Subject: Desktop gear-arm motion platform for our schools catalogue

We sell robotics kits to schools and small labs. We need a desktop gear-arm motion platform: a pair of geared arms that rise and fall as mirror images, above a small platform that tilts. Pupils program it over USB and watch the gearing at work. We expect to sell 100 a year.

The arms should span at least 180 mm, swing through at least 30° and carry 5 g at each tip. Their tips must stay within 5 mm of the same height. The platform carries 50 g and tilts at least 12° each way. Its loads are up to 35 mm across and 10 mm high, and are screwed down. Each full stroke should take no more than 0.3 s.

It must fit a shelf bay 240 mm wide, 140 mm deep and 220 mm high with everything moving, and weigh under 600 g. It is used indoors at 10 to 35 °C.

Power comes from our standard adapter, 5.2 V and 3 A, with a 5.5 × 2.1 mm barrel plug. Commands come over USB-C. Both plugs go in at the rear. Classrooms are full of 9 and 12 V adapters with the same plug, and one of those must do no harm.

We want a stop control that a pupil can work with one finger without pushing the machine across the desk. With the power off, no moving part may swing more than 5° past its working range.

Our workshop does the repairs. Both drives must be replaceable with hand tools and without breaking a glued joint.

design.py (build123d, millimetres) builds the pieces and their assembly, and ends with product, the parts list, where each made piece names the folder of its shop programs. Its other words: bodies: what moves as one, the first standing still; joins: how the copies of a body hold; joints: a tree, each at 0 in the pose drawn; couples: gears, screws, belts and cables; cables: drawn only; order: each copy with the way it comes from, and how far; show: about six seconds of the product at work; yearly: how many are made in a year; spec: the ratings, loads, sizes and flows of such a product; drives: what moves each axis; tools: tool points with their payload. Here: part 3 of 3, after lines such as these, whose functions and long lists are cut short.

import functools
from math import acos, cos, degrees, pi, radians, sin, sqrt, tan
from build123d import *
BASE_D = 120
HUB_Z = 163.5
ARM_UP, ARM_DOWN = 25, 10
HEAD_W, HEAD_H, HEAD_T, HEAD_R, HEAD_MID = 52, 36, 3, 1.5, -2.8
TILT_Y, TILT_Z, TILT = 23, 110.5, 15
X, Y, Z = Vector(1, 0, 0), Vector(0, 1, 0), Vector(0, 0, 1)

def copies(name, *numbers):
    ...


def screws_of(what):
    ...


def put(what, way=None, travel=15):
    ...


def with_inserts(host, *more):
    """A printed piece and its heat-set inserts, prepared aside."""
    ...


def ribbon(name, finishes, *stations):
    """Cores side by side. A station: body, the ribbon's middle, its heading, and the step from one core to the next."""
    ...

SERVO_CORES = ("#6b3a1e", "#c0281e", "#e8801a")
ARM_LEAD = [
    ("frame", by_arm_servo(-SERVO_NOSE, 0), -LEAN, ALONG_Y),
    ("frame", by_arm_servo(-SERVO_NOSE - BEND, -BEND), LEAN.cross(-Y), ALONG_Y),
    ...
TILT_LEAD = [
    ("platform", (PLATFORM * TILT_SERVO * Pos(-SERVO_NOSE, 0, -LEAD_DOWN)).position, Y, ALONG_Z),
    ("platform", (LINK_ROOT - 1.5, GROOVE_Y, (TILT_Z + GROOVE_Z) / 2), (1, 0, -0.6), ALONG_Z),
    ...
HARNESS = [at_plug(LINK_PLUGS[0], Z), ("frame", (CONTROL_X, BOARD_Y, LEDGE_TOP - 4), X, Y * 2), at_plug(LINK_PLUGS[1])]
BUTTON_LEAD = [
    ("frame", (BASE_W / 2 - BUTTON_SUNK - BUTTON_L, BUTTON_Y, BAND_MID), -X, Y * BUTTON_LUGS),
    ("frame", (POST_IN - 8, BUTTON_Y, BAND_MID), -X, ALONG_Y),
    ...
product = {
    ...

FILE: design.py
    # Supply: an outside adapter, 5.2 V 3 A, into the power board's barrel socket, through a 2 A fuse, a reverse-polarity MOSFET and a 15 V suppressor.
    #   A second MOSFET shuts off above 5.9 V (a 9 or 12 V adapter does no harm), and charges the 1000 uF behind it with 0.7 A.
    # Servo rail, 4.9 V at the 2 A of both stalled: from that capacitor through the stop button (J2) and a MOSFET that the controller can open.
    # Logic rail, 4.9 V, 30 mA: from that capacitor over the harness (J5), or from USB-C, each through a diode.
    # Arm servo: its own H-bridge and potentiometer, 1 A; J3, pulses from the controller, a 50 milliohm shunt; lead down the left post.
    # Tilt servo: its own H-bridge and potentiometer, 1 A; J4, pulses from the controller, a 50 milliohm shunt; lead along the right link and down the right post.
    # Stall: the controller reads both shunts, and opens the servo rail when either carries over 0.5 A for a second.
    # Stop button: in series with the servo rail; the controller senses it over the harness. There are no brakes or fans.
    "cables": [
        *ribbon("arm servo lead", SERVO_CORES, *ARM_LEAD),
        *ribbon("tilt servo lead", SERVO_CORES, *TILT_LEAD),
        *ribbon("harness", ("#e8801a", "#e0c020", "#2050b0", "#208040", "#808080", "#e8e4df", "#202020", "#c0281e"), *HARNESS),
        *ribbon("stop button lead", ("#c0281e", "#c0281e"), *BUTTON_LEAD),
    ],
    # The plugs come on their leads, which are laid into the posts' slits before the panel goes on
    "order": [
        with_inserts("Tray-1"), put("@tray"),
        with_inserts("Joining block-1"), put("@joining block", Z, 40), put(screws_of("block"), -Z),
        {"group": "power board", "steps": [put("Power board-1"), put(["Button socket-1", "Servo socket-1", "Servo socket-2", "Harness socket-1"], Z)]},
        {"group": "controller board", "steps": [put("Controller board-1"), put("Harness socket-2", Z)]},
        put("@power board", Z, 30), put("@controller board", Z, 30), put(screws_of("boards"), Z), put(copies("Harness plug", 1, 2), Z),
        {"group": "right band", "steps": [put("Band right-1"), put("Stop button-1", X, 25), put("Button nut-1", -X, 20)]},
        put("@right band", Z, 40), put("Band left-1", Z, 40), put(screws_of("bands"), -Y), put("Button plug-1", Z),
        with_inserts("Shell right-1"), put("@shell right", Z, 30), with_inserts("Shell left-1"), put("@shell left", Z, 30), put(screws_of("shells"), Z),
        put("Plinth-1", -Z), put(copies("Tie screw", 1, 2, 3, 4), -Z, 40),
        # The base holds the right post before anything is hung on it; the left one comes with the platform
        with_inserts("Post right-1"), put("@post right", Z, 50), put(screws_of("posts")[0], -Z),
        {"group": "platform", "steps": [
            put("Servo housing-1"), put(["Tilt servo-1", "Tilt servo output-1"], -Z, 30), put(copies("Servo screw", 3, 4), -X),
            {"group": "coupling", "steps": [put("Tilt coupling-1"), put("Servo horn-2", X), put("Servo screw-5", X)]},
            put("@coupling", -X), put("Horn screw-2", -X, 20), put("Tilt shaft-1", -X), put("Spring pin-2", Y, 25),
            {"group": "left link", "steps": [put("Left link-1"), put("Bush-3", -X), put("Disc-1", -Y)]}, put("@left link", -X, 70),
            with_inserts("Deck-1", put(copies("Small insert", 1, 2, 3, 4), Z, 10), put("Platform plate-1", Z)), put("@deck", Z),
            {"group": "right link", "steps": [put("Right link-1"), put("Tilt pin-1", X, 20)]}, put("@right link", -Z, 25),
            put("Lower cover-1", -Z), put(copies("Washer", 1, 2, 3, 4), -Z), put(copies("Platform screw", 1, 2, 3, 4), -Z, 30),
            with_inserts("Post left-1"), put("@post left", -X, 20), put("Spring pin-3", Z, 50)]},
        put("@platform", Z, 60), put(screws_of("posts")[1], -Z),
        {"group": "bracket", "steps": [put("Post bracket-1"), put("Bush-4", -X, 10)]}, put("@bracket", X, 35), put(screws_of("bracket"), Y, 45),
        {"group": "head", "steps": [
            with_inserts("Head plate-1", put("Bush-1", -Y, 10), put("Bush-2", Y, 25)), put("@head plate"),
            put(["Arm servo-1", "Arm servo output-1"], Y, 40), put(copies("Servo screw", 1, 2), Y, 30),
            {"group": "yoke", "steps": [put("Yoke-1"), put("Spring pin-1", -Y)]}, put("@yoke", -Y), put(copies("Head screw", 1, 2), -Y)]},
        put("@head", Z, 50), put(copies("Yoke screw", 1, 2), -Y, 70),
        put("Servo horn-1", -Y, 70), put("Arm left-1", -Y, 70), put("Horn screw-1", -Y, 70),
        {"group": "right arm", "steps": [put("Arm right-1"), put("Pivot pin-1", -Y, 35)]}, put("@right arm", -Y, 90),
        put("E-clip-1", Z, 25), put("Gear guard-1", -Y, 40), put("Servo screw-6", Y, 40),
        put("Head cover-1", Y, 60), put(copies("Head screw", 3, 4), Y, 40),
        {"put": copies("Servo plug", 1, 2), "path": [[0, 0, 40], [0, -100, 0]]},
        {"put": ["Top panel-1"], "path": [[0, 0, 10], [0, -130, 0]]}, put(screws_of("panel"), Z), put(copies("Foot", 1, 2, 3, 4), -Z),
        put(copies("Grip pad", 1, 2, 3, 4), -Z),
    ],
    "show": [
        {"move": {"left arm": ARM_UP, "tilt": -TILT}, "seconds": 1},
        {"move": {"left arm": -ARM_DOWN, "tilt": TILT}, "seconds": 1.2},
        {"move": {"left arm": ARM_UP}, "seconds": 0.7},
        {"move": {"tilt": -TILT}, "seconds": 0.7},
        {"move": {"left arm": -ARM_DOWN, "tilt": TILT}, "seconds": 1.2},
        {"move": {"left arm": 0, "tilt": 0}, "seconds": 1.2},
    ],
    "spec": {"grams": 471, "size": [206, BASE_D, HUB_Z + HEAD_MID + HEAD_H / 2], "volts": 5.2, "watts": 10},
}
